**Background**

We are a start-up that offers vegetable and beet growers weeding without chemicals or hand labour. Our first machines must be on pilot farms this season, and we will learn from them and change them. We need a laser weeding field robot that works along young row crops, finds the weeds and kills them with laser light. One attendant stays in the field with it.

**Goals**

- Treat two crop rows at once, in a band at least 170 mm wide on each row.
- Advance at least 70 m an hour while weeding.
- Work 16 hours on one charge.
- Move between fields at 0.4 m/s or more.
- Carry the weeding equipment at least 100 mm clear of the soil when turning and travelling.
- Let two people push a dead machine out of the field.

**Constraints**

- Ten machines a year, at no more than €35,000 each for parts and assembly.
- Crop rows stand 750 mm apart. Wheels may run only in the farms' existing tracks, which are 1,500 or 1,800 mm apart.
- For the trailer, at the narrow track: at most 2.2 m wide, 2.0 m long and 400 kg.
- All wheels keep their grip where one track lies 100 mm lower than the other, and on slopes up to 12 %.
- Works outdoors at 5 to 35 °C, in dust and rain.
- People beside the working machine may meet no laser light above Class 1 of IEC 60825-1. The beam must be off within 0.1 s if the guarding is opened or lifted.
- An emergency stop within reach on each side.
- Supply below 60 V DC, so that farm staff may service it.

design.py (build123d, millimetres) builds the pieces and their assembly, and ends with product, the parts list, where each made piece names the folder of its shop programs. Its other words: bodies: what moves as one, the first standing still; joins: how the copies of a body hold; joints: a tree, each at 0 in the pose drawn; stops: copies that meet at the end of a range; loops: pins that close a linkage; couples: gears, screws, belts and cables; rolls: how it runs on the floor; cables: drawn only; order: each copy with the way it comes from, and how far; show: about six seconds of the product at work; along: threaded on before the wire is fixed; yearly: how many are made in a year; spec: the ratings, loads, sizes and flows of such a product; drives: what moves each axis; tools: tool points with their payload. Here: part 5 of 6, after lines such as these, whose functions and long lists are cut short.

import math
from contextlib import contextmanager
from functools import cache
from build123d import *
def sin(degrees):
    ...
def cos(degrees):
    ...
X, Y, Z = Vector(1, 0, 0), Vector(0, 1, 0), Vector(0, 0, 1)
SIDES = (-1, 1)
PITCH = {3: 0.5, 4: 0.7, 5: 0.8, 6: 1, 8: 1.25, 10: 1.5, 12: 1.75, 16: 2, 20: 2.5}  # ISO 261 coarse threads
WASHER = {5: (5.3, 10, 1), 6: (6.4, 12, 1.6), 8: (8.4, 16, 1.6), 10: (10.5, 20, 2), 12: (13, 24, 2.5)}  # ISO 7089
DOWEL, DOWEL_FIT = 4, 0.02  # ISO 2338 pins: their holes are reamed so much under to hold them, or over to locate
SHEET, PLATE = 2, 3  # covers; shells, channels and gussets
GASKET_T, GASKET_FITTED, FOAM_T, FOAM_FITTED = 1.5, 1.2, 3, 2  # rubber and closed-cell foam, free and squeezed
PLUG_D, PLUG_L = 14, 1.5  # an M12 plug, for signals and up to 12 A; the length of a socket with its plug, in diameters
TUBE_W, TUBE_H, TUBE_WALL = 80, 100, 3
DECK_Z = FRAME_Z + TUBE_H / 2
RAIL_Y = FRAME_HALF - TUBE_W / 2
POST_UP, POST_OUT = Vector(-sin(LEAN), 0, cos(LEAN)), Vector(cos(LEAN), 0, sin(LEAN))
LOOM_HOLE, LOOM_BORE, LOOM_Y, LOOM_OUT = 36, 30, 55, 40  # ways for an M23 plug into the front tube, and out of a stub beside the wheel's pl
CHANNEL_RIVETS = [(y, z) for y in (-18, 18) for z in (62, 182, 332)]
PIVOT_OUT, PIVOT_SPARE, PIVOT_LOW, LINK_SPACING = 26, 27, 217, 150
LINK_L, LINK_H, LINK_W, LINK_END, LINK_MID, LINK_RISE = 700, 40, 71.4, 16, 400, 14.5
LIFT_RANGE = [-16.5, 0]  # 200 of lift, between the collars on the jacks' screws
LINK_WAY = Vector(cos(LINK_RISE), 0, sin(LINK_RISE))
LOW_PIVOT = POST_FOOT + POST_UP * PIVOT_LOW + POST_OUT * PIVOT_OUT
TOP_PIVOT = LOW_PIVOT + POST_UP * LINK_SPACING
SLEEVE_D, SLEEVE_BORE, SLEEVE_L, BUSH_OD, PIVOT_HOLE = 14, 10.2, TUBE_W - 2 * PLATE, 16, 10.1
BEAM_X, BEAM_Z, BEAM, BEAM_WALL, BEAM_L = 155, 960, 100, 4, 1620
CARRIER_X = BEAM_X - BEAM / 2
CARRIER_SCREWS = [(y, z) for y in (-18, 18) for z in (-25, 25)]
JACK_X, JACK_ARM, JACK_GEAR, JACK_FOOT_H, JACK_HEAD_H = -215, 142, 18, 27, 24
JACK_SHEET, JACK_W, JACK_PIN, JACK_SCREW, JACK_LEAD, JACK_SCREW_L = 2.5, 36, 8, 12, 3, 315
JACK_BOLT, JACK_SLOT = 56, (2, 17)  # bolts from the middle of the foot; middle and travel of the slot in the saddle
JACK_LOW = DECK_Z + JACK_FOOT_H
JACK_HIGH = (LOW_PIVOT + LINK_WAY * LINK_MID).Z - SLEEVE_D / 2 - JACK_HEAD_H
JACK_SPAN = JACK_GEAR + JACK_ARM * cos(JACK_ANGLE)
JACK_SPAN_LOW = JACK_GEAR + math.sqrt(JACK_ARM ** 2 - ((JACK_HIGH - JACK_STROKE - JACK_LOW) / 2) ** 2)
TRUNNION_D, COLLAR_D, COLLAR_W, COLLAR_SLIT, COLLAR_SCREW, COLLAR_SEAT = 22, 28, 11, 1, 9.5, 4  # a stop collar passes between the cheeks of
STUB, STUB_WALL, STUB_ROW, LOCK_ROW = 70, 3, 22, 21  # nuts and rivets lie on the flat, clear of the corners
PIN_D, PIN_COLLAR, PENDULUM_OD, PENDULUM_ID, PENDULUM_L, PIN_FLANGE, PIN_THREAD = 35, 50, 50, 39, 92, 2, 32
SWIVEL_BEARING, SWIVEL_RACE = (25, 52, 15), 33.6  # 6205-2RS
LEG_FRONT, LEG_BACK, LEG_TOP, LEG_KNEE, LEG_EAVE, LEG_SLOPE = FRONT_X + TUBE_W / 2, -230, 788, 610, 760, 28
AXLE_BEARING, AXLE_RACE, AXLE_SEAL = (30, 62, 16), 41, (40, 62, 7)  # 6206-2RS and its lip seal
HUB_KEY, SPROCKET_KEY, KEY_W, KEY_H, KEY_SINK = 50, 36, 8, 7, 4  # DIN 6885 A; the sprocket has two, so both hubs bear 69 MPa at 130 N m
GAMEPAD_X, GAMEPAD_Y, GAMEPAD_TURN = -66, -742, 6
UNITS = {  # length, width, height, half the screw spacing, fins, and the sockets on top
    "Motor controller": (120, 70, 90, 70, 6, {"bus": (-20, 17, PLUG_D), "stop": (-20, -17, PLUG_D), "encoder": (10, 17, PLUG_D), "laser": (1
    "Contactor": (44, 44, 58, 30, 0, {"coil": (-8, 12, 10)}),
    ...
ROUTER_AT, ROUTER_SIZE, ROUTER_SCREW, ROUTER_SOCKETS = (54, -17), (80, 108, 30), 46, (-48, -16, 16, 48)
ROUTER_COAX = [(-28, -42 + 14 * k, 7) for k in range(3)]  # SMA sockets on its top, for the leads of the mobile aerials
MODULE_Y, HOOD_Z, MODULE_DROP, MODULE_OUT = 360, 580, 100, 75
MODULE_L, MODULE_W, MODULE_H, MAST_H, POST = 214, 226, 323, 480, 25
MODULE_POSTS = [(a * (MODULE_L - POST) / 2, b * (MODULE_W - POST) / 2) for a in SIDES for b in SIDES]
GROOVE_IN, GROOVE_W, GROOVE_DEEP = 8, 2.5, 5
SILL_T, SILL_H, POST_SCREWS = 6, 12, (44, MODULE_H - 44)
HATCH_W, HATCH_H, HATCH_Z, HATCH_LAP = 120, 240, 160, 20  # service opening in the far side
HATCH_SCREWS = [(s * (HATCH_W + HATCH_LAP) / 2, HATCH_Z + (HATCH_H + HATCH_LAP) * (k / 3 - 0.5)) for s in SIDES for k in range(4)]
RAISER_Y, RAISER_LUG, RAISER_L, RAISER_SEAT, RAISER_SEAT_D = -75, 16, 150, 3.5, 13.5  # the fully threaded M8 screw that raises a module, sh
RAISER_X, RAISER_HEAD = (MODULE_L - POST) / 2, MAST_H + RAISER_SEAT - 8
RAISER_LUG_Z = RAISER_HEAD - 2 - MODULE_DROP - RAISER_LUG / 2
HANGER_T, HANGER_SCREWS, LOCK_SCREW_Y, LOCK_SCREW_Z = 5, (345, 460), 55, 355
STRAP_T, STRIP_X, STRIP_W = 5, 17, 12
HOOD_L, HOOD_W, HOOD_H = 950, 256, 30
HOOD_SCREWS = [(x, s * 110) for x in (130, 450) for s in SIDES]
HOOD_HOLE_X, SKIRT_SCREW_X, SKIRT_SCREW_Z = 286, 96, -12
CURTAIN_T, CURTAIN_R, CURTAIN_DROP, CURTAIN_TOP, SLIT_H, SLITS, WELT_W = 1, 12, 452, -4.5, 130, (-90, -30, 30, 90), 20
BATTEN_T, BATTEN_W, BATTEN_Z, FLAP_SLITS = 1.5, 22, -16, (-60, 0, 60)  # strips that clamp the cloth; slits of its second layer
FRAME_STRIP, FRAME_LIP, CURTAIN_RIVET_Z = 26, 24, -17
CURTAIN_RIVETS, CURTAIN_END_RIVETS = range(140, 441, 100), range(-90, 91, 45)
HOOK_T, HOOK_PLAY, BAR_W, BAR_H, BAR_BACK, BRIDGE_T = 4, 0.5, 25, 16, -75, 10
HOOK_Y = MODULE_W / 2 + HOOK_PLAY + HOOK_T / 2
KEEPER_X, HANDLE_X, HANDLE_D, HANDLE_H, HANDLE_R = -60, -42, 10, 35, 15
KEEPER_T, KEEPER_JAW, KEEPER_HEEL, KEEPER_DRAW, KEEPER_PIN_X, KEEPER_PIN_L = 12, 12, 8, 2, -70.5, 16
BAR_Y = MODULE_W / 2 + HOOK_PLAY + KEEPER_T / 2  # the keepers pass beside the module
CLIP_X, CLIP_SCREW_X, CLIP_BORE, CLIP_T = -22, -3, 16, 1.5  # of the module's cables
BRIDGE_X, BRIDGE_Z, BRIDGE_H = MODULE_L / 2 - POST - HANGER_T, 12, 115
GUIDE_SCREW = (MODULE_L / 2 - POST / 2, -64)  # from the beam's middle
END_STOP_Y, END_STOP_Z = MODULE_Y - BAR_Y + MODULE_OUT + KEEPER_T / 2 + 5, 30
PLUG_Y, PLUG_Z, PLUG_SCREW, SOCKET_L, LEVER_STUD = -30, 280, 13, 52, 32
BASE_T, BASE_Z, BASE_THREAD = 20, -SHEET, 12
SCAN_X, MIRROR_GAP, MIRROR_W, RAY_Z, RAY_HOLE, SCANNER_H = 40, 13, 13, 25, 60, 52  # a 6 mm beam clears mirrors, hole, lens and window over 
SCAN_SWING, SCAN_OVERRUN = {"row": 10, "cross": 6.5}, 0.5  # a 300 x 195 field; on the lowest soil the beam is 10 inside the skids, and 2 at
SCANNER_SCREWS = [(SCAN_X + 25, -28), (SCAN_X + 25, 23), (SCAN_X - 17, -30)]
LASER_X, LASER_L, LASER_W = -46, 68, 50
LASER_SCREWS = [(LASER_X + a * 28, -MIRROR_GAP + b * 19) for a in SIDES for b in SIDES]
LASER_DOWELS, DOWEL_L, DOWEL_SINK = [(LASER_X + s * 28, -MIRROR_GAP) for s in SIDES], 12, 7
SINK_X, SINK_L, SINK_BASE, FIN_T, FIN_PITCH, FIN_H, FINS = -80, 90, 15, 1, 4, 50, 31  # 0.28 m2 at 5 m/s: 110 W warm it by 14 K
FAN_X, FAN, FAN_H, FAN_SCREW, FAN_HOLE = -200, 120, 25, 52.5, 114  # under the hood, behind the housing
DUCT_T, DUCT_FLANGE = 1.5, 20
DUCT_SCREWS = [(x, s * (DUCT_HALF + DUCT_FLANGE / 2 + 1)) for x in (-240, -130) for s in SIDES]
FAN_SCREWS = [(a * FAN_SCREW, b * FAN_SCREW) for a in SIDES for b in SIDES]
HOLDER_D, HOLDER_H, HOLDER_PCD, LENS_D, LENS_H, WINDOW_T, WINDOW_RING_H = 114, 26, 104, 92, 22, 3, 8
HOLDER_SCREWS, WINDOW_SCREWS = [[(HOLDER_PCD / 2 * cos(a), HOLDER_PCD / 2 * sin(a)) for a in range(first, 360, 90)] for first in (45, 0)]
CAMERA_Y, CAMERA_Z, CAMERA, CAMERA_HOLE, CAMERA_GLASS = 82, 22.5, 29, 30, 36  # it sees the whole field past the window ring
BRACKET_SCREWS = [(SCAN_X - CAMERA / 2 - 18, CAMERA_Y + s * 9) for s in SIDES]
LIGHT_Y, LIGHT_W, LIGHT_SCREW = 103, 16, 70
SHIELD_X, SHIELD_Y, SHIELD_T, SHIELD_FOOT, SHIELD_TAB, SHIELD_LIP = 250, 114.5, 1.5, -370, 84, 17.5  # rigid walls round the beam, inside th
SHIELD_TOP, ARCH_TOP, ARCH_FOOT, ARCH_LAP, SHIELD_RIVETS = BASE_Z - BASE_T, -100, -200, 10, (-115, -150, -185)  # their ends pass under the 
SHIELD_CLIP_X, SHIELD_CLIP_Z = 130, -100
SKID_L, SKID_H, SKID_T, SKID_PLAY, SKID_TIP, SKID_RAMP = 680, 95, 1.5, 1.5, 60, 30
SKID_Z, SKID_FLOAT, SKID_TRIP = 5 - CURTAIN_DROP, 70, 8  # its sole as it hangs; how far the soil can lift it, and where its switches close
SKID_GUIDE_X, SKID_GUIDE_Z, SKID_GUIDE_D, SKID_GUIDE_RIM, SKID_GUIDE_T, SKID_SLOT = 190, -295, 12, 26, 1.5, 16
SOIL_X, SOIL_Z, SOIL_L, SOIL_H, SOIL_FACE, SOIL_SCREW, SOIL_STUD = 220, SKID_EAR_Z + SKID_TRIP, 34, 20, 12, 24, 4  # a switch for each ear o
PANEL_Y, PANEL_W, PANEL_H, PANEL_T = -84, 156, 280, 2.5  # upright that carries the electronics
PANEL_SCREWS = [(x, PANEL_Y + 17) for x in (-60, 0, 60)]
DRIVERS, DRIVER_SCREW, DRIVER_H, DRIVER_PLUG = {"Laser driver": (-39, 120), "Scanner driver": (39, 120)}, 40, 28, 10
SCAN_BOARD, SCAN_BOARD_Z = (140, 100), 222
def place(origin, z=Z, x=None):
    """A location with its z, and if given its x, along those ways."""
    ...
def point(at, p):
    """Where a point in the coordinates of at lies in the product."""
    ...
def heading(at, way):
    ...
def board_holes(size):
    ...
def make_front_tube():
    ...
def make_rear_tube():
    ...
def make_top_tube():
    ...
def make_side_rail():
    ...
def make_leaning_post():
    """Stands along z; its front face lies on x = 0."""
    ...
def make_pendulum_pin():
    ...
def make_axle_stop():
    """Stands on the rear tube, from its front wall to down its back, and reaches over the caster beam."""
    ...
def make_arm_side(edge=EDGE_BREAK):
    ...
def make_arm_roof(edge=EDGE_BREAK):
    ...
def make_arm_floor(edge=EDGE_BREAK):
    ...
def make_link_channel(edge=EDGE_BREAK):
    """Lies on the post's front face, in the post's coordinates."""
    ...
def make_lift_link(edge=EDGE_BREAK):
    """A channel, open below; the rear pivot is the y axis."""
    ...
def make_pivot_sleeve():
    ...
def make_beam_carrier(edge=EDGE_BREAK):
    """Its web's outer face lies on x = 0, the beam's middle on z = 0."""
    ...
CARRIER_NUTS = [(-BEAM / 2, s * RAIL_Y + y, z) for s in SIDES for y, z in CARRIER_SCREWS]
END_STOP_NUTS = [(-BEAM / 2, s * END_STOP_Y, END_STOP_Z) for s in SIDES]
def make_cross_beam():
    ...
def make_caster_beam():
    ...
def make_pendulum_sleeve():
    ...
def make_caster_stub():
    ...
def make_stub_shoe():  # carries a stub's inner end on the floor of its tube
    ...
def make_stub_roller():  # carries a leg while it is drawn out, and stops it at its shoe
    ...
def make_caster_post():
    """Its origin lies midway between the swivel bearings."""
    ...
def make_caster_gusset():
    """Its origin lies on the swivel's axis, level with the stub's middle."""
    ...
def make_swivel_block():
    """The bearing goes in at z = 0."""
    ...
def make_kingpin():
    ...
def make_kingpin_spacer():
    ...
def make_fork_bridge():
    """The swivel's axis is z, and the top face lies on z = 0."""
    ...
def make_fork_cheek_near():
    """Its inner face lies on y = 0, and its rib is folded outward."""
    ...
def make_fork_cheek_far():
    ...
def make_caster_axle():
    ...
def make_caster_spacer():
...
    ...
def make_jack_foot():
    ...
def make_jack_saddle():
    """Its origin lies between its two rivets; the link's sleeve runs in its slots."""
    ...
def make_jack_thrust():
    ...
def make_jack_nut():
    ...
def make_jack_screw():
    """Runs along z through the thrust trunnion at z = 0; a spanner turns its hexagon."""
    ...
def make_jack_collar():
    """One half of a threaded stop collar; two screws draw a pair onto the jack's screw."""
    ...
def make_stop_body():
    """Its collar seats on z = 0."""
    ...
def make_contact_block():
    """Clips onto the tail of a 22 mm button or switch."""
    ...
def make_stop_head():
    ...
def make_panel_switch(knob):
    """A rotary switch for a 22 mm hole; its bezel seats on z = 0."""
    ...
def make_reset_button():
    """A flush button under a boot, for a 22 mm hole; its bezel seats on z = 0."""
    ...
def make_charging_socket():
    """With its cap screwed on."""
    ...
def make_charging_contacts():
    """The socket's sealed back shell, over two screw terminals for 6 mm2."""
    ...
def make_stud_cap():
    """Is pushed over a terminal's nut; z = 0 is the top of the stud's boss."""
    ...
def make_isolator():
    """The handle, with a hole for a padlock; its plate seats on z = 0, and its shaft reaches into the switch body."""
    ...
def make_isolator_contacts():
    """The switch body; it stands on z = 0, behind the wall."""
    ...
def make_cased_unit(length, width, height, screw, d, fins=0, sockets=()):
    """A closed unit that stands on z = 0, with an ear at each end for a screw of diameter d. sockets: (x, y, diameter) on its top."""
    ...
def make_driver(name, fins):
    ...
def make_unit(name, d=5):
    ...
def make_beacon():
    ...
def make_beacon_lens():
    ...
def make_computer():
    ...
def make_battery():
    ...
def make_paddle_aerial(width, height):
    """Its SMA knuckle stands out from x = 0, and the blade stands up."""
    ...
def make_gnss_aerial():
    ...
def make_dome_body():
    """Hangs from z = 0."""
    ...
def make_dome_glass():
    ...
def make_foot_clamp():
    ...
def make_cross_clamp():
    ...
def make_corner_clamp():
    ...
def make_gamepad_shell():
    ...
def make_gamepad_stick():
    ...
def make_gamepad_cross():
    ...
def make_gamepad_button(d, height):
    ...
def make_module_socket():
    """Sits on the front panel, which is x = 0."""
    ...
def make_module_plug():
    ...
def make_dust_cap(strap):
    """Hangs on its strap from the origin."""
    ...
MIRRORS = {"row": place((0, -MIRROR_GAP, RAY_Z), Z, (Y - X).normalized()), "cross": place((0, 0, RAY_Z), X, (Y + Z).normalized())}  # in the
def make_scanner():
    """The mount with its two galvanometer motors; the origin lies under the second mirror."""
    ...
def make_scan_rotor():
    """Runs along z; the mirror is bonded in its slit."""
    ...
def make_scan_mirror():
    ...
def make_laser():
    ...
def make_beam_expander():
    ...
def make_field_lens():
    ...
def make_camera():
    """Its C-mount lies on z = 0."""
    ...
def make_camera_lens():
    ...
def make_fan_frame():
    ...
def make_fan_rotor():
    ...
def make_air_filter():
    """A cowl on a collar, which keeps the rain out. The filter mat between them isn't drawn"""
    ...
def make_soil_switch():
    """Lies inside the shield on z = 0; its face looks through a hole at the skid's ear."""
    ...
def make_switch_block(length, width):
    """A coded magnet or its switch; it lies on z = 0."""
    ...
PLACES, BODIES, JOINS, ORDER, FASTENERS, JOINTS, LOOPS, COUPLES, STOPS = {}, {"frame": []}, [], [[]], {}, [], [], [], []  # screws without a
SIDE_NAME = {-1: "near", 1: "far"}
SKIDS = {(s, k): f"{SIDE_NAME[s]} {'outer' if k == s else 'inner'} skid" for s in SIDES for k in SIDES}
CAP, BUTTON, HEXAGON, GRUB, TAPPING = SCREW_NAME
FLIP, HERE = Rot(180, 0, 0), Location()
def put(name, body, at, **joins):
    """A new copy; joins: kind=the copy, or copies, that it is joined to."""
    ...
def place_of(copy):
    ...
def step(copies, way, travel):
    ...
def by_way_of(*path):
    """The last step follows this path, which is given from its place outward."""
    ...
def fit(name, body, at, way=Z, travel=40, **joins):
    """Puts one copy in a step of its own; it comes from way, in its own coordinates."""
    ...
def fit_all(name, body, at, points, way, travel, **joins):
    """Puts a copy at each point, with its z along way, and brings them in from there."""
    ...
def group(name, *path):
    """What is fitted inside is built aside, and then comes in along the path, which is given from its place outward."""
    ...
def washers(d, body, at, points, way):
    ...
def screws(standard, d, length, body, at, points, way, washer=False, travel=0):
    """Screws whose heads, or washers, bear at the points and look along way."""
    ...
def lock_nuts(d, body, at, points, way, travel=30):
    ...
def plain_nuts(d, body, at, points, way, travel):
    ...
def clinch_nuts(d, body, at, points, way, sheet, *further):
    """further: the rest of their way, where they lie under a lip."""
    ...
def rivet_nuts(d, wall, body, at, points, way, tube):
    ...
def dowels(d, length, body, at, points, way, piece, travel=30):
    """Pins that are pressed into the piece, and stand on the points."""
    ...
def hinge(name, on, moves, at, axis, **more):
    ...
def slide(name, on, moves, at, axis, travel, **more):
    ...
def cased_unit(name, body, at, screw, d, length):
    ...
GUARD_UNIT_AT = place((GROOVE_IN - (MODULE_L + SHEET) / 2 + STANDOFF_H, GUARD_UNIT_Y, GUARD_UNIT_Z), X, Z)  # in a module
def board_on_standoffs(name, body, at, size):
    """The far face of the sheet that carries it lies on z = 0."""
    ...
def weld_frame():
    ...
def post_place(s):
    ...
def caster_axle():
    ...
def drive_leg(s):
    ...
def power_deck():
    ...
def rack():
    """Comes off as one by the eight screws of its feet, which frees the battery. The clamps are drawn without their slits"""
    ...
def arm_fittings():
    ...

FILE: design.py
def jack(s):
    """Arm -1 carries the screw's thrust race, arm 1 its nut."""
    name = SIDE_NAME[s] + " jack"
    foot = Pos(JACK_X, s * RAIL_Y, DECK_Z)
    low, high, elbow = [{k: Vector(JACK_X + k * x, s * RAIL_Y, z) for k in SIDES} for x, z in ((JACK_GEAR, JACK_LOW), (JACK_GEAR, JACK_HIGH), (JACK_SPAN, (JACK_LOW + JACK_HIGH) / 2))]
    lower, upper = [{k: f"{name} {level} {'rear' if k < 0 else 'front'} arm" for k in SIDES} for level in ("lower", "upper")]

    def arm(root, k, up):
        way = (elbow[k] - root[k]).normalized()
        return place(root[k], way.cross(Y) * (k * up), way)

    lows, highs = [{k: put(piece, bodies[k], arm(root, k, up)) for k in SIDES} for piece, bodies, root, up in (("Jack lower arm", lower, low, 1), ("Jack upper arm", upper, high, -1))]
    nut, screw = put("Jack nut", name + " nut", Pos(elbow[1])), put("Jack screw", name + " screw", place(elbow[-1], X))
    saddle = put("Jack saddle", name + " saddle", Pos(JACK_X, s * RAIL_Y, JACK_HIGH))
    step([put("Jack foot", "frame", foot), *lows.values(), *highs.values(), saddle, put("Jack thrust", name + " thrust", Pos(elbow[-1])), nut, screw], Z, 40)
    for k in SIDES:
        screws(BUTTON, 6, 16, "frame", foot, [(k * JACK_BOLT, 0, 3)], Z)
        by_way_of(Z * 17, X * k * 30, Y * s * 120)  # under the arms
        hinge(lower[k], "frame", lower[k], low[k], Y)
        hinge(upper[k], lower[k], upper[k], elbow[k], Y)
    for angle, z in zip(LIFT_RANGE, (2 * JACK_SPAN_LOW + TRUNNION_D / 2, 2 * JACK_SPAN - TRUNNION_D / 2 - COLLAR_W)):  # the nut meets a collar at each end, so the jack's force stays in its screw
        halves = {k: place(elbow[-1] + X * z, X, Y * k) for k in SIDES}
        for k, at in halves.items():
            collar = fit("Jack collar", name + " screw", at, clamp=screw)
            by_way_of(Z * k * 8, X * -50, Y * s * 80)
        for k, at in halves.items():
            screws(CAP, 3, 12, name + " screw", at, [(COLLAR_SCREW, COLLAR_SEAT, COLLAR_W / 2)], Y)
            by_way_of(Z * k * 24, X * -50, Y * s * 80)
        STOPS.append({"joint": "lift", "at": angle, "between": [collar, nut]})
    hinge(name + " saddle", upper[-1], name + " saddle", high[-1], Y)
    hinge(name + " thrust", lower[-1], name + " thrust", elbow[-1], Y)
    hinge(name + " screw", name + " thrust", name + " screw", elbow[-1], X)
    JOINTS.append({"name": name + " nut", "type": "slide", "on": name + " thrust", "moves": name + " nut", "at": elbow[1], "axis": X})
    LOOPS.extend([{"between": [upper[1], name + " saddle"], "at": high[1], "axis": Y}, {"between": [lower[1], name + " nut"], "at": elbow[1], "axis": Y},
                  {"between": [name + " saddle", SIDE_NAME[s] + " lower link"], "type": "slot", "along": X, "at": LOW_PIVOT + LINK_WAY * LINK_MID + Y * s * RAIL_Y, "axis": Y}])
    # The arms' roots mesh by pressed teeth, which are drawn plain
    COUPLES.extend([{"follows": lower[1], "drive": lower[-1], "ratio": -1, "between": [lows[1], lows[-1]], "unit": True},
                    {"follows": upper[1], "drive": upper[-1], "ratio": -1, "between": [highs[1], highs[-1]], "unit": True},
                    {"follows": name + " screw", "drive": name + " nut", "ratio": -360 / JACK_LEAD, "between": [screw, nut], "unit": True}])


def pivot_bolt(body, centre, s, half):
    """Draws the cheeks, or two washers, onto the sleeve; the head lies outboard."""
    screws(CAP, 10, 100, body, Pos(centre), [Y * s * half], Y * s, washer=half < TUBE_W / 2)
    washers(10, body, Pos(centre), [Y * -s * half], Y * -s)
    lock_nuts(10, body, Pos(centre), [Y * -s * (half + WASHER[10][2])], Y * -s)


def lift():
    links = {(s, level): (f"{SIDE_NAME[s]} {level} link", place(pivot + Y * s * RAIL_Y, LINK_WAY.cross(Y), LINK_WAY)) for s in SIDES for level, pivot in (("lower", LOW_PIVOT), ("upper", TOP_PIVOT))}
    for s in SIDES:
        channel = fit("Link channel", "frame", post_place(s), X)
        fit_all("Channel rivet", "frame", post_place(s), [(PLATE, y, z) for y, z in CHANNEL_RIVETS], X, 45, stake=[channel, f"Leaning post-{(s + 3) // 2}"])
        fit("Pivot sleeve", "frame", post_place(s) * place((PIVOT_OUT, -SLEEVE_L / 2, PIVOT_SPARE), Y, X), X, 30)
        pivot_bolt("frame", point(post_place(s), (PIVOT_OUT, 0, PIVOT_SPARE)), s, TUBE_W / 2)
        jack(s)
    for (s, level), (body, at) in links.items():
        with group(body, POST_OUT * 10 + Z * 50):
            link = fit("Lift link", body, at)
            for k in SIDES:
                fit_all("Link bush", body, at, [(x, k * LINK_W / 2, 0) for x in (0, LINK_MID, LINK_L)], Y * k, 15, press=link)
            for x, carrier in ((0, "frame"), (LINK_L, "beam")):
                fit("Pivot sleeve", carrier, at * place((x, -SLEEVE_L / 2, 0), Y), Z, 80)
        pivot_bolt("frame", at.position, s, TUBE_W / 2)
        fit("Pivot sleeve", body, at * place((LINK_MID, -SLEEVE_L / 2, 0), Y), Z * s, 80)
        pivot_bolt(body, point(at, (LINK_MID, 0, 0)), s, SLEEVE_L / 2)
    with group("beam", X * 200):
        beam = fit("Cross beam", "beam", Pos(BEAM_X, 0, BEAM_Z))
        for d, points in ((8, CARRIER_NUTS), (6, END_STOP_NUTS)):
            rivet_nuts(d, BEAM_WALL, "beam", place_of(beam), points, -X, beam)
        for s in SIDES:
            carrier = Pos(CARRIER_X, s * RAIL_Y, BEAM_Z)
            fit("Beam carrier", "beam", carrier, -X)
            screws(CAP, 8, 20, "beam", carrier, [(-PLATE, y, z) for y, z in CARRIER_SCREWS], -X)
    for (s, level), (body, at) in links.items():
        end = point(at, (LINK_L, 0, 0))
        pivot_bolt("beam", end, s, TUBE_W / 2)
        if (s, level) == (-1, "lower"):
            hinge("lift", "frame", body, at.position, -Y, range=LIFT_RANGE, holds_by=["Jack screw-1", "Jack nut-1"], after=dict.fromkeys(SKIDS.values(), SKID_FLOAT))  # at its low end the soil has pushed the skids up
            hinge("beam", body, "beam", end, -Y)
        else:
            hinge(body, "frame", body, at.position, -Y)
            LOOPS.append({"between": [body, "beam"], "at": end, "axis": Y})

def optics(s, base):
    """Everything on and under the base plate."""
    side = SIDE_NAME[s]
    body, under = side + " module", base * Pos(0, 0, -BASE_T)
    plate = fit("Base plate", body, base)
    fit("Base grommet", body, base * Pos(*BASE_LOOM[:2], 0), Z, 30)
    dowels(DOWEL, DOWEL_L, body, base, [(*first, -DOWEL_SINK) for first, _ in DOWEL_PAIRS], Z, plate)
    step([put("Diamond pin", body, base * place((*second, -DOWEL_SINK), Z, Vector(second) - Vector(first)), press=plate) for first, second in DOWEL_PAIRS], Z, 30)  # pressed in with their lands square to the line of the pair
    roof = base * Pos(0, 0, -BASE_Z)
    hood = fit("Hood", body, roof, glue=plate)
    fit("Heat sink", body, under * Pos(SINK_X, 0, 0), -Z)
    with group(side + " field lens", Z * -20):
        holder = under * Pos(SCAN_X, 0, 0)
        fit("Lens holder", body, holder)
        for name, z in (("Window gasket", 0), ("Field lens", HOLDER_ROOM)):
            fit(name, body, holder * Pos(0, 0, z - HOLDER_ROOM), Z, 30)
    screws(CAP, 4, 30, body, base, [(x, y, 0) for x, y in BASE_HOLES], Z)
    with group(side + " laser", Z * 20):
        laser = base * Pos(LASER_X, -MIRROR_GAP, 0)
        fit("Laser", body, laser)
        fit("Beam expander", body, laser * place((LASER_L / 2, 0, RAY_Z), X), Z, 10)
    screws(CAP, 4, 60, body, base, [(x, y, 2 * RAY_Z) for x, y in LASER_SCREWS], Z)
    mirrors = {name: base * Pos(SCAN_X, 0, 0) * at for name, at in MIRRORS.items()}
    with group(side + " scanner", Z * 60):
        rotors = {name: put("Scan rotor", f"{side} {name} mirror", at) for name, at in mirrors.items()}
        step([put("Scanner", body, base * Pos(SCAN_X, 0, 0)), *rotors.values()], Z, 10)
        for name, at in mirrors.items():
            fit("Scan mirror", f"{side} {name} mirror", at, -Z, 40, glue=rotors[name])
            hinge(f"{side} {name} mirror", body, f"{side} {name} mirror", at.position, heading(at, Z), range=[-SCAN_SWING[name], SCAN_SWING[name]])
    screws(CAP, 4, 60, body, base, [(x, y, SCANNER_H) for x, y in SCANNER_SCREWS], Z)
    with group(side + " camera", Z * 100):
        bracket, camera = base * Pos(SCAN_X - CAMERA / 2, CAMERA_Y, 0), base * Pos(SCAN_X, CAMERA_Y, CAMERA_Z)
        fit("Camera bracket", body, bracket)
        fit("Camera", body, camera, X)
        screws(CAP, 3, 8, body, bracket, [(-PANEL_T, y, z) for y, z in CAMERA_SCREWS], -X)
        fit("Camera lens", body, camera, -Z, 10)
    screws(CAP, 4, 12, body, base, [(x, y, PANEL_T) for x, y in BRACKET_SCREWS], Z)
    panel = fit("Driver panel", body, base * Pos(0, PANEL_Y, 0))
    clinch_nuts(4, body, base, [(x, PANEL_Y, z + k * DRIVER_SCREW) for x, z in DRIVERS.values() for k in SIDES], -Y, panel)
    screws(CAP, 4, 12, body, base, [(x, y, PANEL_T) for x, y in PANEL_SCREWS], Z)
    for name, (x, z) in DRIVERS.items():
        cased_unit(name, body, base * place((x, PANEL_Y + PANEL_T, z), Y, Z), DRIVER_SCREW, 4, 8)
    board = base * place((0, PANEL_Y, SCAN_BOARD_Z), Y, -X)
    fit_all("Standoff", body, board, [(x, y, 0) for x, y in board_holes(SCAN_BOARD)], Z, 10, press=panel)
    board_on_standoffs("Scan board", body, board, SCAN_BOARD)
    fit("Camera glass", body, under * Pos(SCAN_X, CAMERA_Y, GLASS_SEAT - GLASS_T), -Z, 10, glue=plate)
    with group(side + " window", Z * -20):
        window = holder * Pos(0, 0, -HOLDER_H)
        fit("Window ring", body, window)
        for name, z in (("Window gasket", 0), ("Window", GASKET_FITTED), ("Window gasket", GASKET_FITTED + WINDOW_T)):
            fit(name, body, window * Pos(0, 0, z - WINDOW_ROOM), Z, 30)
    screws(CAP, 4, 16, body, window, [(x, y, -WINDOW_RING_H) for x, y in WINDOW_SCREWS], -Z)
    fan = base * Pos(FAN_X, 0, 0)
    fit("Air filter", body, roof * Pos(FAN_X, 0, 0), glue=hood)
    step([put("Fan frame", body, fan), put("Fan rotor", side + " fan", fan)], -Z, 20)
    hinge(side + " fan", body, side + " fan", fan.position, Z)
    screws(CAP, 4, 35, body, fan, [(x, y, -FAN_H) for x, y in FAN_SCREWS], -Z)
    with group(side + " duct", Z * -100):
        clinch_nuts(4, body, base, [(x, y, -DUCT_T) for x, y in DUCT_SCREWS], -Z, fit("Air duct", body, roof))
    screws(BUTTON, 4, 8, body, roof, [(x, y, 0) for x, y in DUCT_SCREWS], Z)
    return hood


def beam_guard(s, at):
    """Two shields with their skids and soil switches go up inside the curtain as one; the screws of the light bars hold them."""
    side, inside, shields = SIDE_NAME[s], SHIELD_Y - SHIELD_T, []
    body, walls = side + " module", {k: at * Rot(0, 0, 90 - 90 * k) for k in SIDES}
    FASTENERS["Clinch stud M4x12"] = {"bought": "STUD M4x12"}
    with group(side + " shields", Z * -CURTAIN_DROP):
        for k, wall in walls.items():
            name, guides = SKIDS[s, k], [(n * SKID_GUIDE_X, SHIELD_Y, SKID_GUIDE_Z) for n in SIDES]
            with group(name + " and shield", Y * k * 40):
                shields.append(fit("Beam shield", body, wall))
                clinch_nuts(4, body, wall, [(x, inside, z) for x, _, z in guides], -Y, shields[-1])
                fit_all("Clinch stud M4x12", body, wall, [(x, SHIELD_Y, z) for x, z in SOIL_STUDS], -Y, 15, press=shields[-1])
                for n in SIDES:
                    fit("Soil switch", body, wall * place((n * SOIL_X, inside, SOIL_Z), -Y, Z), Z, 15)
                    fit("Loom clip", body, wall * place((n * SHIELD_CLIP_X, inside, SHIELD_CLIP_Z), -Y, Z), Z, 10, glue=shields[-1])
                plain_nuts(SOIL_STUD, body, wall, [(x, inside - 3, z) for x, z in SOIL_STUDS], -Y, 12)
                skid = fit("Skid", name, wall * Pos(0, SHIELD_Y + (SKID_T + SKID_PLAY) / 2, 0), Y, 10)
                guide, _ = fit_all("Skid guide", body, wall, guides, Y, 10)
                screws(BUTTON, 4, 10, body, wall, [(x, y + SKID_GUIDE_H, z) for x, y, z in guides], Y)
            slide(name, body, name, point(place_of(skid), (0, 0, SKID_GUIDE_Z)), Z, [0, SKID_FLOAT], holds_by="load")  # the soil lifts it
            STOPS.extend({"joint": name, "at": z, "between": [skid, guide]} for z in (0, SKID_FLOAT))
        for k in SIDES:
            fit_all("Shield rivet", body, at, [(k * SHIELD_X, 0, z) for z in SHIELD_RIVETS], X * k, 12, stake=shields)
    for k in SIDES:
        cased_unit("Light bar", body, at * Pos(0, k * LIGHT_Y, SHIELD_TOP - SHIELD_T) * FLIP, LIGHT_SCREW, 4, 12)


def housing(s, at, hood):
    """Posts, panels, sills and lid are bedded in polyurethane sealant, on the hood and in their grooves; the service cover has a gasket."""
    side = SIDE_NAME[s]
    body, (back, _), (front, wide) = side + " module", MODULE_POSTS[0], MODULE_POSTS[-1]
    wall_x, wall_y = MODULE_L / 2 - GROOVE_IN, MODULE_W / 2 - GROOVE_IN
    posts = [fit("Rear post", body, at * place((back, k * wide, MODULE_H * (k > 0)), Z * -k, -X), Z * -k, glue=hood) for k in SIDES]
    rear, near, far = [at * Rot(0, 0, turn) * Pos(wall, 0, 0) for turn, wall in ((180, wall_x), (-90, wall_y), (90, wall_y))]
    with group(side + " rear panel", Z * (MODULE_H + 5)):
        panels = [fit("Rear panel", body, rear, glue=[hood, posts[0]])]
        fit_all("Standoff", body, at, [(-wall_x - SHEET / 2, y, z) for y, z in GUARD_UNIT_SCREWS], X, 10, press=panels[0])
        cased_unit("Guard controller", body, at * GUARD_UNIT_AT, UNITS["Guard controller"][3], 3, 8)
    panels.append(fit("Side panel", body, near, Z, MODULE_H + 5, glue=[hood, posts[0]]))
    fit("Panel rib", body, near * Pos(SHEET / 2, STRIP_X, 0), X, 10, glue=panels[1])
    with group(side + " service panel", Z * (MODULE_H + 5)):
        panels.append(fit("Service panel", body, far, glue=[hood, posts[1]]))
        clinch_nuts(4, body, far, [(-SHEET / 2, y, z) for y, z in HATCH_SCREWS], -X, panels[2])
        fit("Cover switch", body, far * place((-SHEET / 2, 0, HATCH_Z + HATCH_H / 2 + 15), -X, Y), Z, 10, glue=panels[2])
    fit("Front post far", body, at * Pos(front, wide, 0), Z, MODULE_H + 5, glue=[hood, panels[2]])
    with group(side + " front panel", Y * -8, X * 30):
        panels.append(fit("Front panel", body, at * Pos(wall_x, 0, 0), glue=hood))
        socket = at * Pos(wall_x + SHEET / 2, PLUG_Y, PLUG_Z)
        fit("Module socket", body, socket, X)
        screws(CAP, 4, 12, body, socket, [(-SHEET, 0, k * PLUG_SCREW) for k in SIDES], -X)
    fit("Front post near", body, at * Pos(front, -wide, 0), Z, MODULE_H + 5, glue=[hood, panels[1], panels[3]])
    screws(CAP, 6, 35, body, at, [(x, y, BASE_Z - BASE_T) for x, y in MODULE_POSTS], -Z)
    for name, panel in zip(("End sill", "Side sill", "Side sill", "End sill"), panels):
        fit(name, body, place_of(panel) * Pos(SHEET / 2, 0, 0), X, 20, glue=[hood, panel])
    for k in SIDES:
        screws(BUTTON, 5, 8, body, at, [(k * MODULE_L / 2, n * wide, z) for n in SIDES for z in POST_SCREWS], X * k)
    fit("Module lid", body, at * Pos(0, 0, MODULE_H), -X, 30, glue=posts + panels)
    screws(BUTTON, 6, 16, body, at, [(back, k * wide, MODULE_H + SHEET) for k in SIDES], Z)
    cover = far * Pos(SHEET / 2 + FOAM_FITTED, 0, 0)
    fit("Cover gasket", body, far * Pos(SHEET / 2, 0, 0), X, 10)
    with group(side + " service cover", Y * 20):
        lid = fit("Service cover", body, cover)
        fit("Cover magnet", body, cover * place((0, 0, HATCH_Z + HATCH_H / 2 - 9), -X, Y), Z, 10, glue=lid)
    screws(BUTTON, 4, 8, body, cover, [(SHEET, y, z) for y, z in HATCH_SCREWS], X)
    fit("Hanger plate", body, at * Pos(front - POST / 2, 0, 0), -X)
    screws(BUTTON, 5, 30, body, at, [(MODULE_L / 2, k * wide, z) for k in SIDES for z in HANGER_SCREWS], X)
    with group(side + " skirt", Z * -120):
        curtain = fit("Curtain", body, at)
        battens = {k: fit("Side batten", body, at * Rot(0, 0, 90 * k) * Pos(SKIRT_Y + CURTAIN_T, 0, 0), X, 10) for k in SIDES}
        for way, end in ((1, at), (-1, at * Rot(0, 0, 180))):
            fit("Curtain flap", body, end * Pos(SKIRT_X, 0, 0), -X, 10, sew=curtain)
            for k in SIDES:
                fit("Curtain welt", body, end * Pos(SKIRT_X - CURTAIN_R - WELT_W / 2, k * (SKIRT_Y + CURTAIN_T), 0) * Rot(0, 0, 90 * k), X, 10, sew=curtain)
            frame, strip = fit("Curtain frame", body, end, Z, 30), fit("End batten", body, end * Pos(SKIRT_X + CURTAIN_T, 0, 0), X, 10)
            clinch_nuts(5, body, end, [(x, y, -2 * SHEET) for x, y in HOOD_SCREWS], -Z, frame)
            fit_all("Curtain rivet", body, end, [(SKIRT_X + CURTAIN_T + BATTEN_T, y, CURTAIN_RIVET_Z) for y in CURTAIN_END_RIVETS], X, 12, stake=[strip, curtain, frame])
            for k in SIDES:
                fit_all("Curtain rivet", body, end, [(x, k * (SKIRT_Y + CURTAIN_T + BATTEN_T), CURTAIN_RIVET_Z) for x in CURTAIN_RIVETS], Y * k, 12, stake=[battens[k * way], curtain, frame])
    screws(BUTTON, 5, 8, body, at, [(k * x, y, 0) for x, y in HOOD_SCREWS for k in SIDES], Z)
    for k in SIDES:
        washers(6, body, at, [(x * SKIRT_SCREW_X, k * (SKIRT_Y + CURTAIN_T + BATTEN_T), SKIRT_SCREW_Z) for x in SIDES], Y * k)
        ORDER[-1][-1].update({"from": -Z, "travel": 30})
        screws(BUTTON, 6, 16, body, at, [(x * SKIRT_SCREW_X, k * HOOD_W / 2, SKIRT_SCREW_Z) for x in SIDES], Y * k)
    beam_guard(s, at)
    step([put("Module plug", body, socket * place((SOCKET_L, 0, 0), X)), put("Plug cap", body, socket * Pos(SOCKET_L + 17, 0, -17))], X, 20)
    if s > 0:
        ORDER[-1].append({"put": [put("Socket cap", body, socket * Pos(20, 0, -19))], "path": [Y * -35, X * 120]})


def module(s):
    side = SIDE_NAME[s]
    body, at, hook = side + " carriage", Pos(BEAM_X, s * MODULE_Y, HOOD_Z), Pos(BEAM_X, s * MODULE_Y, BEAM_Z)
    bar = hook * Pos(0, -BAR_Y, BEAM / 2 + BAR_H)  # the top of the near one
    with group(side + " module", X * 820):
        with group(side + " housing", Z * 10):
            housing(s, at, optics(s, at * Pos(0, 0, BASE_Z)))
        with group(side + " carriage", X * -35, Z * 220):
            bridge = fit("Hook bridge", body, hook * Pos(BRIDGE_X, 0, 0))
            lug = fit("Height lug", body, at * Pos(RAISER_X, RAISER_Y, RAISER_LUG_Z), X, weld=bridge)
            plates = [fit("Hook plate", body, hook * Pos(0, k * HOOK_Y, 0), Y * k, weld=bridge) for k in SIDES]
            bars = [fit("Hook bar", body, hook * Pos(0, k * BAR_Y, BEAM / 2), -X, 50, weld=plate) for k, plate in zip(SIDES, plates)]
            fit("Hook handle", body, hook * Pos(HANDLE_X, 0, BEAM / 2 + BAR_H), weld=bars)
        raiser, = screws(CAP, 8, RAISER_L, side + " raiser", at, [(RAISER_X, RAISER_Y, RAISER_HEAD)], Z, travel=50)
        fit("Top strap", side + " module", at * Pos(RAISER_X, 0, MAST_H))
        screws(BUTTON, 6, 16, side + " module", at, [(x, y, MAST_H + STRAP_T) for x, y in MODULE_POSTS if x > 0], Z)
        locks = screws(BUTTON, 8, 16, body, at, [(MODULE_L / 2 - POST, k * LOCK_SCREW_Y, LOCK_SCREW_Z) for k in SIDES], X, washer=True)
        for k in SIDES:
            screws(GRUB, 4, 8, body, hook, [(GUIDE_SCREW[0], k * (MODULE_W / 2 + 8.1), GUIDE_SCREW[1])], Y * k)  # set to guide the front posts, and locked
            plain_nuts(4, body, hook, [(GUIDE_SCREW[0], k * (HOOK_Y + HOOK_T / 2), GUIDE_SCREW[1])], Y * k, 10)
    keepers = []
    for k, name in zip(SIDES, ("Fixed keeper", "Clamp keeper")):
        with group(f"{side} {name.lower()}", Z * -10, X * -25, Y * k * 40, Z * 400):
            keepers.append(fit(name, body, hook * Pos(0, k * BAR_Y, 0)))
            dowels(DOWEL, KEEPER_PIN_L, body, hook, [(KEEPER_PIN_X, k * BAR_Y, (BEAM - KEEPER_PIN_L) / 2)], Z, keepers[-1])
    screws(BUTTON, 8, 30, body, bar, [(KEEPER_X, 0, 0)], Z)
    fit("Carriage lever", body, hook * place((KEEPER_X, BAR_Y, BEAM / 2 + BAR_H), Z, Y * cos(40) + X * sin(40)), Z, LEVER_STUD + 2)
    fit("Cable clip", body, bar, Z, 20)
    screws(BUTTON, 6, 12, body, bar, [(CLIP_SCREW_X, 0, CLIP_T)], Z)
    stop, = screws(CAP, 6, 16, "beam", HERE, [(BEAM_X - BEAM / 2, s * END_STOP_Y, BEAM_Z + END_STOP_Z)], -X)
    inward, number, hanger = MODULE_Y + BAR_Y - BAR_W / 2 - RAIL_Y - TUBE_W / 2, (s + 3) // 2, f"Hanger plate-{(s + 3) // 2}"
    slide(side + " row", "beam", body, hook.position, Y * s, [-inward, MODULE_OUT], holds_by=[keepers[1], "Cross beam-1"])
    slide(side + " height", body, side + " module", hook.position, Z, [-MODULE_DROP, 0], holds_by=[raiser, lug])  # the two screws in the slots then lock it
    hinge(side + " raiser", side + " module", side + " raiser", point(at, (RAISER_X, RAISER_Y, MAST_H)), Z)
    COUPLES.append({"follows": side + " raiser", "drive": side + " height", "ratio": 360 / PITCH[8], "between": [raiser, lug]})
    STOPS.extend([{"joint": side + " row", "at": -inward, "between": [bars[s > 0], f"Beam carrier-{number}"]}, {"joint": side + " row", "at": MODULE_OUT, "between": [keepers[s < 0], stop]},
                  *[{"joint": side + " height", "at": z, "between": [locks[0], hanger]} for z in (-MODULE_DROP, 0)]])


def gamepad():
    at = Pos(GAMEPAD_X, GAMEPAD_Y, LEG_TOP) * Rot(0, 0, GAMEPAD_TURN)
    step([put("Gamepad shell", "frame", at, rests=["Outer cover near-1", "Inner cover near-1"]), put("Gamepad cross", "frame", at * Pos(-44, 8, 40)),
          *[put("Gamepad stick", "frame", at * Pos(k * 23, -20, 40)) for k in SIDES], *[put("Gamepad key", "frame", at * Pos(k * 15, y, 40)) for k in SIDES for y in (5, 20)],
          *[put("Gamepad button", "frame", at * Pos(44 + 11 * cos(a), 8 + 11 * sin(a), 40)) for a in range(0, 360, 90)]], Z, 30)


weld_frame()
caster_axle()
for s in SIDES:
    drive_leg(s)
power_deck()
rack()
lift()
arm_fittings()
for s in SIDES:
    module(s)
gamepad()


if __name__ == "__main__":
    assembly = Compound(children=[
        *[at * make_rear_tube() for at in PLACES["Rear tube"]],  # Rear tube
        *[at * make_side_rail() for at in PLACES["Side rail"]],  # Side rail
        *[at * make_front_tube() for at in PLACES["Front tube"]],  # Front tube
        *[at * make_pendulum_pin() for at in PLACES["Pendulum pin"]],  # Pendulum pin
        *[at * make_axle_stop() for at in PLACES["Axle stop"]],  # Axle stop
        *[at * make_leaning_post() for at in PLACES["Leaning post"]],  # Leaning post
        *[at * make_top_tube() for at in PLACES["Top tube"]],  # Top tube
        *[at * make_arm_floor() for at in PLACES["Arm floor"]],  # Arm floor
        *[at * make_arm_side() for at in PLACES["Arm side"]],  # Arm side
        *[at * make_arm_roof() for at in PLACES["Arm roof"]],  # Arm roof
        *[at * make_rivet_nut(6, 3) for at in PLACES["Rivet nut M6x3"]],  # Rivet nut M6x3
        *[at * make_caster_beam() for at in PLACES["Caster beam"]],  # Caster beam
        *[at * make_pendulum_sleeve() for at in PLACES["Pendulum sleeve"]],  # Pendulum sleeve
        *[at * make_flanged_bush(PIN_D, PENDULUM_ID, 26, 47, PIN_FLANGE) for at in PLACES["Pendulum bush"]],  # Pendulum bush
        *[at * make_caster_post() for at in PLACES["Caster post"]],  # Caster post
        *[at * make_swivel_block() for at in PLACES["Swivel block"]],  # Swivel block
        *[at * make_ring(SWIVEL_RACE + 0.4, *SWIVEL_BEARING[1:]) for at in PLACES["Swivel bearing outer ring"]],  # Swivel bearing outer ring
        *[at * make_ring(SWIVEL_BEARING[0], SWIVEL_RACE, SWIVEL_BEARING[2]) for at in PLACES["Swivel bearing inner ring"]],  # Swivel bearing inner ring
        *[at * make_fork_bridge() for at in PLACES["Fork bridge"]],  # Fork bridge
        *[at * make_fork_cheek_near() for at in PLACES["Fork cheek near"]],  # Fork cheek near
        *[at * make_fork_cheek_far() for at in PLACES["Fork cheek far"]],  # Fork cheek far
        *[at * make_kingpin() for at in PLACES["Kingpin"]],  # Kingpin
        *[at * make_kingpin_spacer() for at in PLACES["Kingpin spacer"]],  # Kingpin spacer
        *[at * make_caster_stub() for at in PLACES["Caster stub"]],  # Caster stub
        *[at * make_stub_shoe() for at in PLACES["Stub shoe"]],  # Stub shoe
        *[at * make_rivet_nut(8, 4) for at in PLACES["Rivet nut M8x4"]],  # Rivet nut M8x4
        *[at * make_rivet_nut(8, 3) for at in PLACES["Rivet nut M8x3"]],  # Rivet nut M8x3
        *[at * make_stub_roller() for at in PLACES["Stub roller"]],  # Stub roller
        *[at * make_caster_gusset() for at in PLACES["Caster gusset"]],  # Caster gusset
        *[at * make_rivet(6.4, PLATE + STUB_WALL) for at in PLACES["Gusset rivet"]],  # Gusset rivet
        *[at * make_caster_rim() for at in PLACES["Caster rim"]],  # Caster rim
        *[at * make_caster_tyre() for at in PLACES["Caster tyre"]],  # Caster tyre
        *[at * make_caster_bearings() for at in PLACES["Caster bearings"]],  # Caster bearings
        *[at * make_caster_axle() for at in PLACES["Caster axle"]],  # Caster axle
        *[at * make_caster_spacer() for at in PLACES["Caster spacer"]],  # Caster spacer
        *[at * make_ring(17, PIN_COLLAR, 3) for at in PLACES["Pendulum washer"]],  # Pendulum washer
        *[at * make_drive_stub() for at in PLACES["Drive stub"]],  # Drive stub
        *[at * make_stub_bulkhead() for at in PLACES["Stub bulkhead"]],  # Stub bulkhead
        *[at * make_drive_shoe() for at in PLACES["Drive shoe"]],  # Drive shoe
        *[at * make_shoe_shim() for at in PLACES["Shoe shim"]],  # Shoe shim
        *[at * make_clamp_plate() for at in PLACES["Clamp plate"]],  # Clamp plate
        *[at * make_shell_seat() for at in PLACES["Shell seat"]],  # Shell seat
        *[at * make_rivet_nut(6, 4) for at in PLACES["Rivet nut M6x4"]],  # Rivet nut M6x4
        *[at * make_inner_shell_near() for at in PLACES["Inner shell near"]],  # Inner shell near
        *[at * make_tension_lug() for at in PLACES["Tension lug"]],  # Tension lug
        *[at * make_leg_tie() for at in PLACES["Leg tie"]],  # Leg tie
        *[at * make_rivet(4, PLATE + STUB_WALL) for at in PLACES["Tie rivet"]],  # Tie rivet
        *[at * make_grommet(LOOM_HOLE, LOOM_BORE, STUB_WALL) for at in PLACES["Stub grommet"]],  # Stub grommet
        *[at * make_gearmotor() for at in PLACES["Gearmotor"]],  # Gearmotor
        *[at * make_gearmotor_shaft() for at in PLACES["Gearmotor shaft"]],  # Gearmotor shaft
        *[at * make_motor_brake() for at in PLACES["Motor brake"]],  # Motor brake
        *[at * make_brake_release() for at in PLACES["Brake release"]],  # Brake release
        *[at * make_release_switch() for at in PLACES["Release switch"]],  # Release switch
        *[at * make_ring(13, 37, 3) for at in PLACES["Axle washer"]],  # Axle washer
        *[at * make_motor_encoder() for at in PLACES["Motor encoder"]],  # Motor encoder
        *[at * make_motor_guard() for at in PLACES["Motor guard"]],  # Motor guard
        *[at * make_bearing_housing() for at in PLACES["Bearing housing"]],  # Bearing housing
        *[at * make_ring(AXLE_RACE + 0.4, *AXLE_BEARING[1:]) for at in PLACES["Axle bearing outer ring"]],  # Axle bearing outer ring
        *[at * make_ring(AXLE_BEARING[0], AXLE_RACE, AXLE_BEARING[2]) for at in PLACES["Axle bearing inner ring"]],  # Axle bearing inner ring
        *[at * make_shaft_seal() for at in PLACES["Axle seal"]],  # Axle seal
        *[at * make_drive_axle() for at in PLACES["Drive axle"]],  # Drive axle
        *[at * make_axle_spacer() for at in PLACES["Axle spacer"]],  # Axle spacer
        *[at * make_key(KEY_W, KEY_H, HUB_KEY) for at in PLACES["Hub key"]],  # Hub key
        *[at * make_wheel_hub() for at in PLACES["Wheel hub"]],  # Wheel hub
        *[at * make_drive_rim() for at in PLACES["Drive rim"]],  # Drive rim
        *[at * make_drive_tyre() for at in PLACES["Drive tyre"]],  # Drive tyre
        *[at * make_outer_shell_near() for at in PLACES["Outer shell near"]],  # Outer shell near
        *[at * make_key(KEY_W, KEY_H, SPROCKET_KEY) for at in PLACES["Sprocket key"]],  # Sprocket key
        *[at * make_axle_sprocket() for at in PLACES["Axle sprocket"]],  # Axle sprocket
        *[at * make_nut(AXLE_THREAD) for at in PLACES["Axle nut"]],  # Axle nut
        *[at * make_motor_sprocket() for at in PLACES["Motor sprocket"]],  # Motor sprocket
        *[at * make_chain() for at in PLACES["Chain"]],  # Chain
        *[at * make_paddle_lever(6, 16, 80) for at in PLACES["Track lever"]],  # Track lever
        *[at * make_inner_cover_near() for at in PLACES["Inner cover near"]],  # Inner cover near
        *[at * make_stop_box() for at in PLACES["Stop box"]],  # Stop box
        *[at * make_stop_body() for at in PLACES["Stop button"]],  # Stop button
        *[at * make_stop_head() for at in PLACES["Stop button head"]],  # Stop button head
        *[at * make_ring(22, 29, 6) for at in PLACES["Stop button nut"]],  # Stop button nut
        *[at * make_contact_block() for at in PLACES["Stop button contacts"]],  # Stop button contacts
        *[at * make_outer_cover_near() for at in PLACES["Outer cover near"]],  # Outer cover near
        *[at * make_inner_shell_far() for at in PLACES["Inner shell far"]],  # Inner shell far
        *[at * make_outer_shell_far() for at in PLACES["Outer shell far"]],  # Outer shell far
        *[at * make_inner_cover_far() for at in PLACES["Inner cover far"]],  # Inner cover far
        *[at * make_outer_cover_far() for at in PLACES["Outer cover far"]],  # Outer cover far
        *[at * make_battery_tray() for at in PLACES["Battery tray"]],  # Battery tray
        *[at * make_switch_cover() for at in PLACES["Switch cover"]],  # Switch cover
        *[at * make_charging_socket() for at in PLACES["Charging socket"]],  # Charging socket
        *[at * make_ring(22, 29, 6) for at in PLACES["Charging socket nut"]],  # Charging socket nut
        *[at * make_charging_contacts() for at in PLACES["Charging socket contacts"]],  # Charging socket contacts
        *[at * make_isolator() for at in PLACES["Isolator"]],  # Isolator
        *[at * make_isolator_contacts() for at in PLACES["Isolator contacts"]],  # Isolator contacts
        *[at * make_panel_switch(22) for at in PLACES["Key switch"]],  # Key switch
        *[at * make_ring(22, 29, 6) for at in PLACES["Key switch nut"]],  # Key switch nut
        *[at * make_contact_block() for at in PLACES["Key switch contacts"]],  # Key switch contacts
        *[at * make_reset_button() for at in PLACES["Reset button"]],  # Reset button
        *[at * make_ring(22, 29, 6) for at in PLACES["Reset button nut"]],  # Reset button nut
        *[at * make_contact_block() for at in PLACES["Reset button contacts"]],  # Reset button contacts

        *[at * make_battery() for at in PLACES["Battery"]],  # Battery
        *[at * make_battery_end() for at in PLACES["Battery end"]],  # Battery end
        *[at * make_battery_hood() for at in PLACES["Battery hood"]],  # Battery hood
        *[at * make_unit("Motor controller") for at in PLACES["Motor controller"]],  # Motor controller
        *[at * make_unit("Contactor") for at in PLACES["Contactor"]],  # Contactor
        *[at * make_unit("Converter") for at in PLACES["Converter"]],  # Converter
        *[at * make_unit("Main fuse") for at in PLACES["Main fuse"]],  # Main fuse
        *[at * make_unit("Branch fuse") for at in PLACES["Branch fuse"]],  # Branch fuse
        *[at * make_unit("Charge fuse") for at in PLACES["Charge fuse"]],  # Charge fuse
        *[at * make_unit("Plus bar") for at in PLACES["Plus bar"]],  # Plus bar
        *[at * make_unit("Minus bar") for at in PLACES["Minus bar"]],  # Minus bar
        *[at * make_stud_cap() for at in PLACES["Stud cap"]],  # Stud cap
        *[at * make_unit("Tilt switch") for at in PLACES["Tilt switch"]],  # Tilt switch
        *[at * make_unit("Precharge resistor") for at in PLACES["Precharge resistor"]],  # Precharge resistor
        *[at * make_loom_clip() for at in PLACES["Loom clip"]],  # Loom clip
        *[at * make_grommet(LOOM_HOLE, LOOM_BORE, PLATE + TUBE_WALL) for at in PLACES["Tray grommet"]],  # Tray grommet
        *[at * make_rack_shelf() for at in PLACES["Rack shelf"]],  # Rack shelf
        *[at * make_equipment_box() for at in PLACES["Equipment box"]],  # Equipment box
        *[at * make_box_rim() for at in PLACES["Box rim"]],  # Box rim
        *[at * make_lid_gasket() for at in PLACES["Lid gasket"]],  # Lid gasket
        *[at * make_cable_gland() for at in PLACES["Cable gland"]],  # Cable gland
        *[at * make_nut(12) for at in PLACES["Gland nut"]],  # Gland nut
        *[at * make_unit("Safety relay", 3) for at in PLACES["Safety relay"]],  # Safety relay
        *[at * make_standoff() for at in PLACES["Standoff"]],  # Standoff
        *[at * make_stop_board() for at in PLACES["Stop board"]],  # Stop board
        *[at * make_unit("Satellite receiver") for at in PLACES["Satellite receiver"]],  # Satellite receiver
        *[at * make_equipment_lid() for at in PLACES["Equipment lid"]],  # Equipment lid
        *[at * make_cased_unit(*ROUTER_SIZE, ROUTER_SCREW, 4, 0, ((0, 0, PLUG_D), *ROUTER_COAX)) for at in PLACES["Router"]],  # Router
        *[at * make_paddle_aerial(22, 220) for at in PLACES["Mobile aerial"]],  # Mobile aerial
        *[at * make_paddle_aerial(14, 175) for at in PLACES["Wireless aerial"]],  # Wireless aerial
        *[at * make_computer() for at in PLACES["Computer"]],  # Computer
        *[at * make_beacon() for at in PLACES["Beacon"]],  # Beacon
        *[at * make_beacon_lens() for at in PLACES["Beacon lens"]],  # Beacon lens
        *[at * make_rack_rod() for at in PLACES["Rack rod"]],  # Rack rod
        *[at * make_foot_clamp() for at in PLACES["Foot clamp"]],  # Foot clamp
        *[at * make_corner_clamp() for at in PLACES["Corner clamp"]],  # Corner clamp
        *[at * make_rack_post() for at in PLACES["Rack post"]],  # Rack post
        *[at * make_cross_clamp() for at in PLACES["Cross clamp"]],  # Cross clamp
        *[at * make_tube_plug() for at in PLACES["Tube plug"]],  # Tube plug
        *[at * make_rack_cross_tube() for at in PLACES["Rack cross tube"]],  # Rack cross tube
        *[at * make_link_channel() for at in PLACES["Link channel"]],  # Link channel
        *[at * make_rivet(6.4, PLATE + TUBE_WALL) for at in PLACES["Channel rivet"]],  # Channel rivet
        *[at * make_pivot_sleeve() for at in PLACES["Pivot sleeve"]],  # Pivot sleeve
        *[at * make_jack_lower_arm() for at in PLACES["Jack lower arm"]],  # Jack lower arm
        *[at * make_jack_upper_arm() for at in PLACES["Jack upper arm"]],  # Jack upper arm
        *[at * make_jack_nut() for at in PLACES["Jack nut"]],  # Jack nut
        *[at * make_jack_screw() for at in PLACES["Jack screw"]],  # Jack screw
        *[at * make_jack_saddle() for at in PLACES["Jack saddle"]],  # Jack saddle
        *[at * make_jack_foot() for at in PLACES["Jack foot"]],  # Jack foot
        *[at * make_jack_thrust() for at in PLACES["Jack thrust"]],  # Jack thrust
        *[at * make_jack_collar() for at in PLACES["Jack collar"]],  # Jack collar
        *[at * make_lift_link() for at in PLACES["Lift link"]],  # Lift link
        *[at * make_flanged_bush(SLEEVE_D, BUSH_OD, 12, 22, 1) for at in PLACES["Link bush"]],  # Link bush
        *[at * make_cross_beam() for at in PLACES["Cross beam"]],  # Cross beam
        *[at * make_beam_carrier() for at in PLACES["Beam carrier"]],  # Beam carrier
        *[at * make_dome_body() for at in PLACES["Dome camera"]],  # Dome camera
        *[at * make_dome_glass() for at in PLACES["Dome glass"]],  # Dome glass
        *[at * make_gnss_aerial() for at in PLACES["Satellite aerial"]],  # Satellite aerial
        *[at * make_grommet(12, 8) for at in PLACES["Aerial grommet"]],  # Aerial grommet
        *[at * make_grommet(30, 24) for at in PLACES["Arm grommet"]],  # Arm grommet
        *[at * make_base_plate() for at in PLACES["Base plate"]],  # Base plate
        *[at * make_grommet(BASE_LOOM[2], 10.4, BASE_T) for at in PLACES["Base grommet"]],  # Base grommet
        *[at * make_hood() for at in PLACES["Hood"]],  # Hood
        *[at * make_laser() for at in PLACES["Laser"]],  # Laser
        *[at * make_beam_expander() for at in PLACES["Beam expander"]],  # Beam expander
        *[at * make_scan_rotor() for at in PLACES["Scan rotor"]],  # Scan rotor
        *[at * make_scanner() for at in PLACES["Scanner"]],  # Scanner
        *[at * make_scan_mirror() for at in PLACES["Scan mirror"]],  # Scan mirror
        *[at * make_camera_bracket() for at in PLACES["Camera bracket"]],  # Camera bracket
        *[at * make_camera() for at in PLACES["Camera"]],  # Camera
        *[at * make_camera_lens() for at in PLACES["Camera lens"]],  # Camera lens
        *[at * make_driver_panel() for at in PLACES["Driver panel"]],  # Driver panel
        *[at * make_driver("Laser driver", 6) for at in PLACES["Laser driver"]],  # Laser driver
        *[at * make_driver("Scanner driver", 4) for at in PLACES["Scanner driver"]],  # Scanner driver
        *[at * make_scan_board() for at in PLACES["Scan board"]],  # Scan board
        *[at * make_ring(0, CAMERA_GLASS, GLASS_T) for at in PLACES["Camera glass"]],  # Camera glass
        *[at * make_lens_holder() for at in PLACES["Lens holder"]],  # Lens holder
        *[at * make_window_ring() for at in PLACES["Window ring"]],  # Window ring
        *[at * make_window_gasket() for at in PLACES["Window gasket"]],  # Window gasket
        *[at * make_ring(0, LENS_D, WINDOW_T) for at in PLACES["Window"]],  # Window
        *[at * make_field_lens() for at in PLACES["Field lens"]],  # Field lens
        *[at * make_heat_sink() for at in PLACES["Heat sink"]],  # Heat sink
        *[at * make_fan_frame() for at in PLACES["Fan frame"]],  # Fan frame
        *[at * make_fan_rotor() for at in PLACES["Fan rotor"]],  # Fan rotor
        *[at * make_air_filter() for at in PLACES["Air filter"]],  # Air filter
        *[at * make_air_duct() for at in PLACES["Air duct"]],  # Air duct
        *[at * make_soil_switch() for at in PLACES["Soil switch"]],  # Soil switch
        *[at * make_beam_shield() for at in PLACES["Beam shield"]],  # Beam shield
        *[at * make_rivet(4, 2 * SHIELD_T) for at in PLACES["Shield rivet"]],  # Shield rivet
        *[at * make_skid() for at in PLACES["Skid"]],  # Skid
        *[at * make_skid_guide() for at in PLACES["Skid guide"]],  # Skid guide
        *[at * make_unit("Guard controller", 3) for at in PLACES["Guard controller"]],  # Guard controller
        *[at * make_cased_unit(126, LIGHT_W, 16, LIGHT_SCREW, 4) for at in PLACES["Light bar"]],  # Light bar
        *[at * make_rear_post() for at in PLACES["Rear post"]],  # Rear post
        *[at * make_rear_panel() for at in PLACES["Rear panel"]],  # Rear panel
        *[at * make_side_panel() for at in PLACES["Side panel"]],  # Side panel
        *[at * make_service_panel() for at in PLACES["Service panel"]],  # Service panel
        *[at * make_cover_gasket() for at in PLACES["Cover gasket"]],  # Cover gasket
        *[at * make_service_cover() for at in PLACES["Service cover"]],  # Service cover
        *[at * make_switch_block(36, 26) for at in PLACES["Cover switch"]],  # Cover switch
        *[at * make_switch_block(36, 13) for at in PLACES["Cover magnet"]],  # Cover magnet
        *[at * make_side_sill() for at in PLACES["Side sill"]],  # Side sill
        *[at * make_end_sill() for at in PLACES["End sill"]],  # End sill
        *[at * make_panel_rib() for at in PLACES["Panel rib"]],  # Panel rib
        *[at * make_front_post_far() for at in PLACES["Front post far"]],  # Front post far
        *[at * make_front_panel() for at in PLACES["Front panel"]],  # Front panel
        *[at * make_module_socket() for at in PLACES["Module socket"]],  # Module socket
        *[at * make_front_post_near() for at in PLACES["Front post near"]],  # Front post near
        *[at * make_module_lid() for at in PLACES["Module lid"]],  # Module lid
        *[at * make_hanger_plate() for at in PLACES["Hanger plate"]],  # Hanger plate
        *[at * make_top_strap() for at in PLACES["Top strap"]],  # Top strap
        *[at * make_curtain() for at in PLACES["Curtain"]],  # Curtain
        *[at * make_curtain_frame() for at in PLACES["Curtain frame"]],  # Curtain frame
        *[at * make_curtain_flap() for at in PLACES["Curtain flap"]],  # Curtain flap
        *[at * make_curtain_welt() for at in PLACES["Curtain welt"]],  # Curtain welt
        *[at * make_side_batten() for at in PLACES["Side batten"]],  # Side batten
        *[at * make_end_batten() for at in PLACES["End batten"]],  # End batten
        *[at * make_rivet(4, SHEET + CURTAIN_T + BATTEN_T) for at in PLACES["Curtain rivet"]],  # Curtain rivet
        *[at * make_module_plug() for at in PLACES["Module plug"]],  # Module plug
        *[at * make_dust_cap(7) for at in PLACES["Plug cap"]],  # Plug cap
        *[at * make_hook_bridge() for at in PLACES["Hook bridge"]],  # Hook bridge
        *[at * make_height_lug() for at in PLACES["Height lug"]],  # Height lug
        *[at * make_hook_plate() for at in PLACES["Hook plate"]],  # Hook plate
        *[at * make_hook_bar() for at in PLACES["Hook bar"]],  # Hook bar
        *[at * make_hook_handle() for at in PLACES["Hook handle"]],  # Hook handle
        *[at * make_fixed_keeper() for at in PLACES["Fixed keeper"]],  # Fixed keeper
        *[at * make_clamp_keeper() for at in PLACES["Clamp keeper"]],  # Clamp keeper
        *[at * make_clamping_lever(8, LEVER_STUD, 78) for at in PLACES["Carriage lever"]],  # Carriage lever
        *[at * make_cable_clip() for at in PLACES["Cable clip"]],  # Cable clip
        *[at * make_dust_cap(66) for at in PLACES["Socket cap"]],  # Socket cap
        *[at * make_gamepad_shell() for at in PLACES["Gamepad shell"]],  # Gamepad shell
        *[at * make_gamepad_cross() for at in PLACES["Gamepad cross"]],  # Gamepad cross
        *[at * make_gamepad_stick() for at in PLACES["Gamepad stick"]],  # Gamepad stick
        *[at * make_gamepad_button(10, 4) for at in PLACES["Gamepad button"]],  # Gamepad button
        *[at * make_gamepad_button(7, 2) for at in PLACES["Gamepad key"]],  # Gamepad key
        *[at * make_screw(BUTTON, 3, 6) for at in PLACES["Button screw M3x6"]],  # Button screw M3x6
        *[at * make_screw(BUTTON, 4, 8) for at in PLACES["Button screw M4x8"]],  # Button screw M4x8
        *[at * make_screw(BUTTON, 4, 10) for at in PLACES["Button screw M4x10"]],  # Button screw M4x10
        *[at * make_screw(BUTTON, 5, 8) for at in PLACES["Button screw M5x8"]],  # Button screw M5x8
        *[at * make_screw(BUTTON, 5, 30) for at in PLACES["Button screw M5x30"]],  # Button screw M5x30
        *[at * make_screw(BUTTON, 6, 12) for at in PLACES["Button screw M6x12"]],  # Button screw M6x12
        *[at * make_screw(BUTTON, 6, 14) for at in PLACES["Button screw M6x14"]],  # Button screw M6x14
        *[at * make_screw(BUTTON, 6, 16) for at in PLACES["Button screw M6x16"]],  # Button screw M6x16
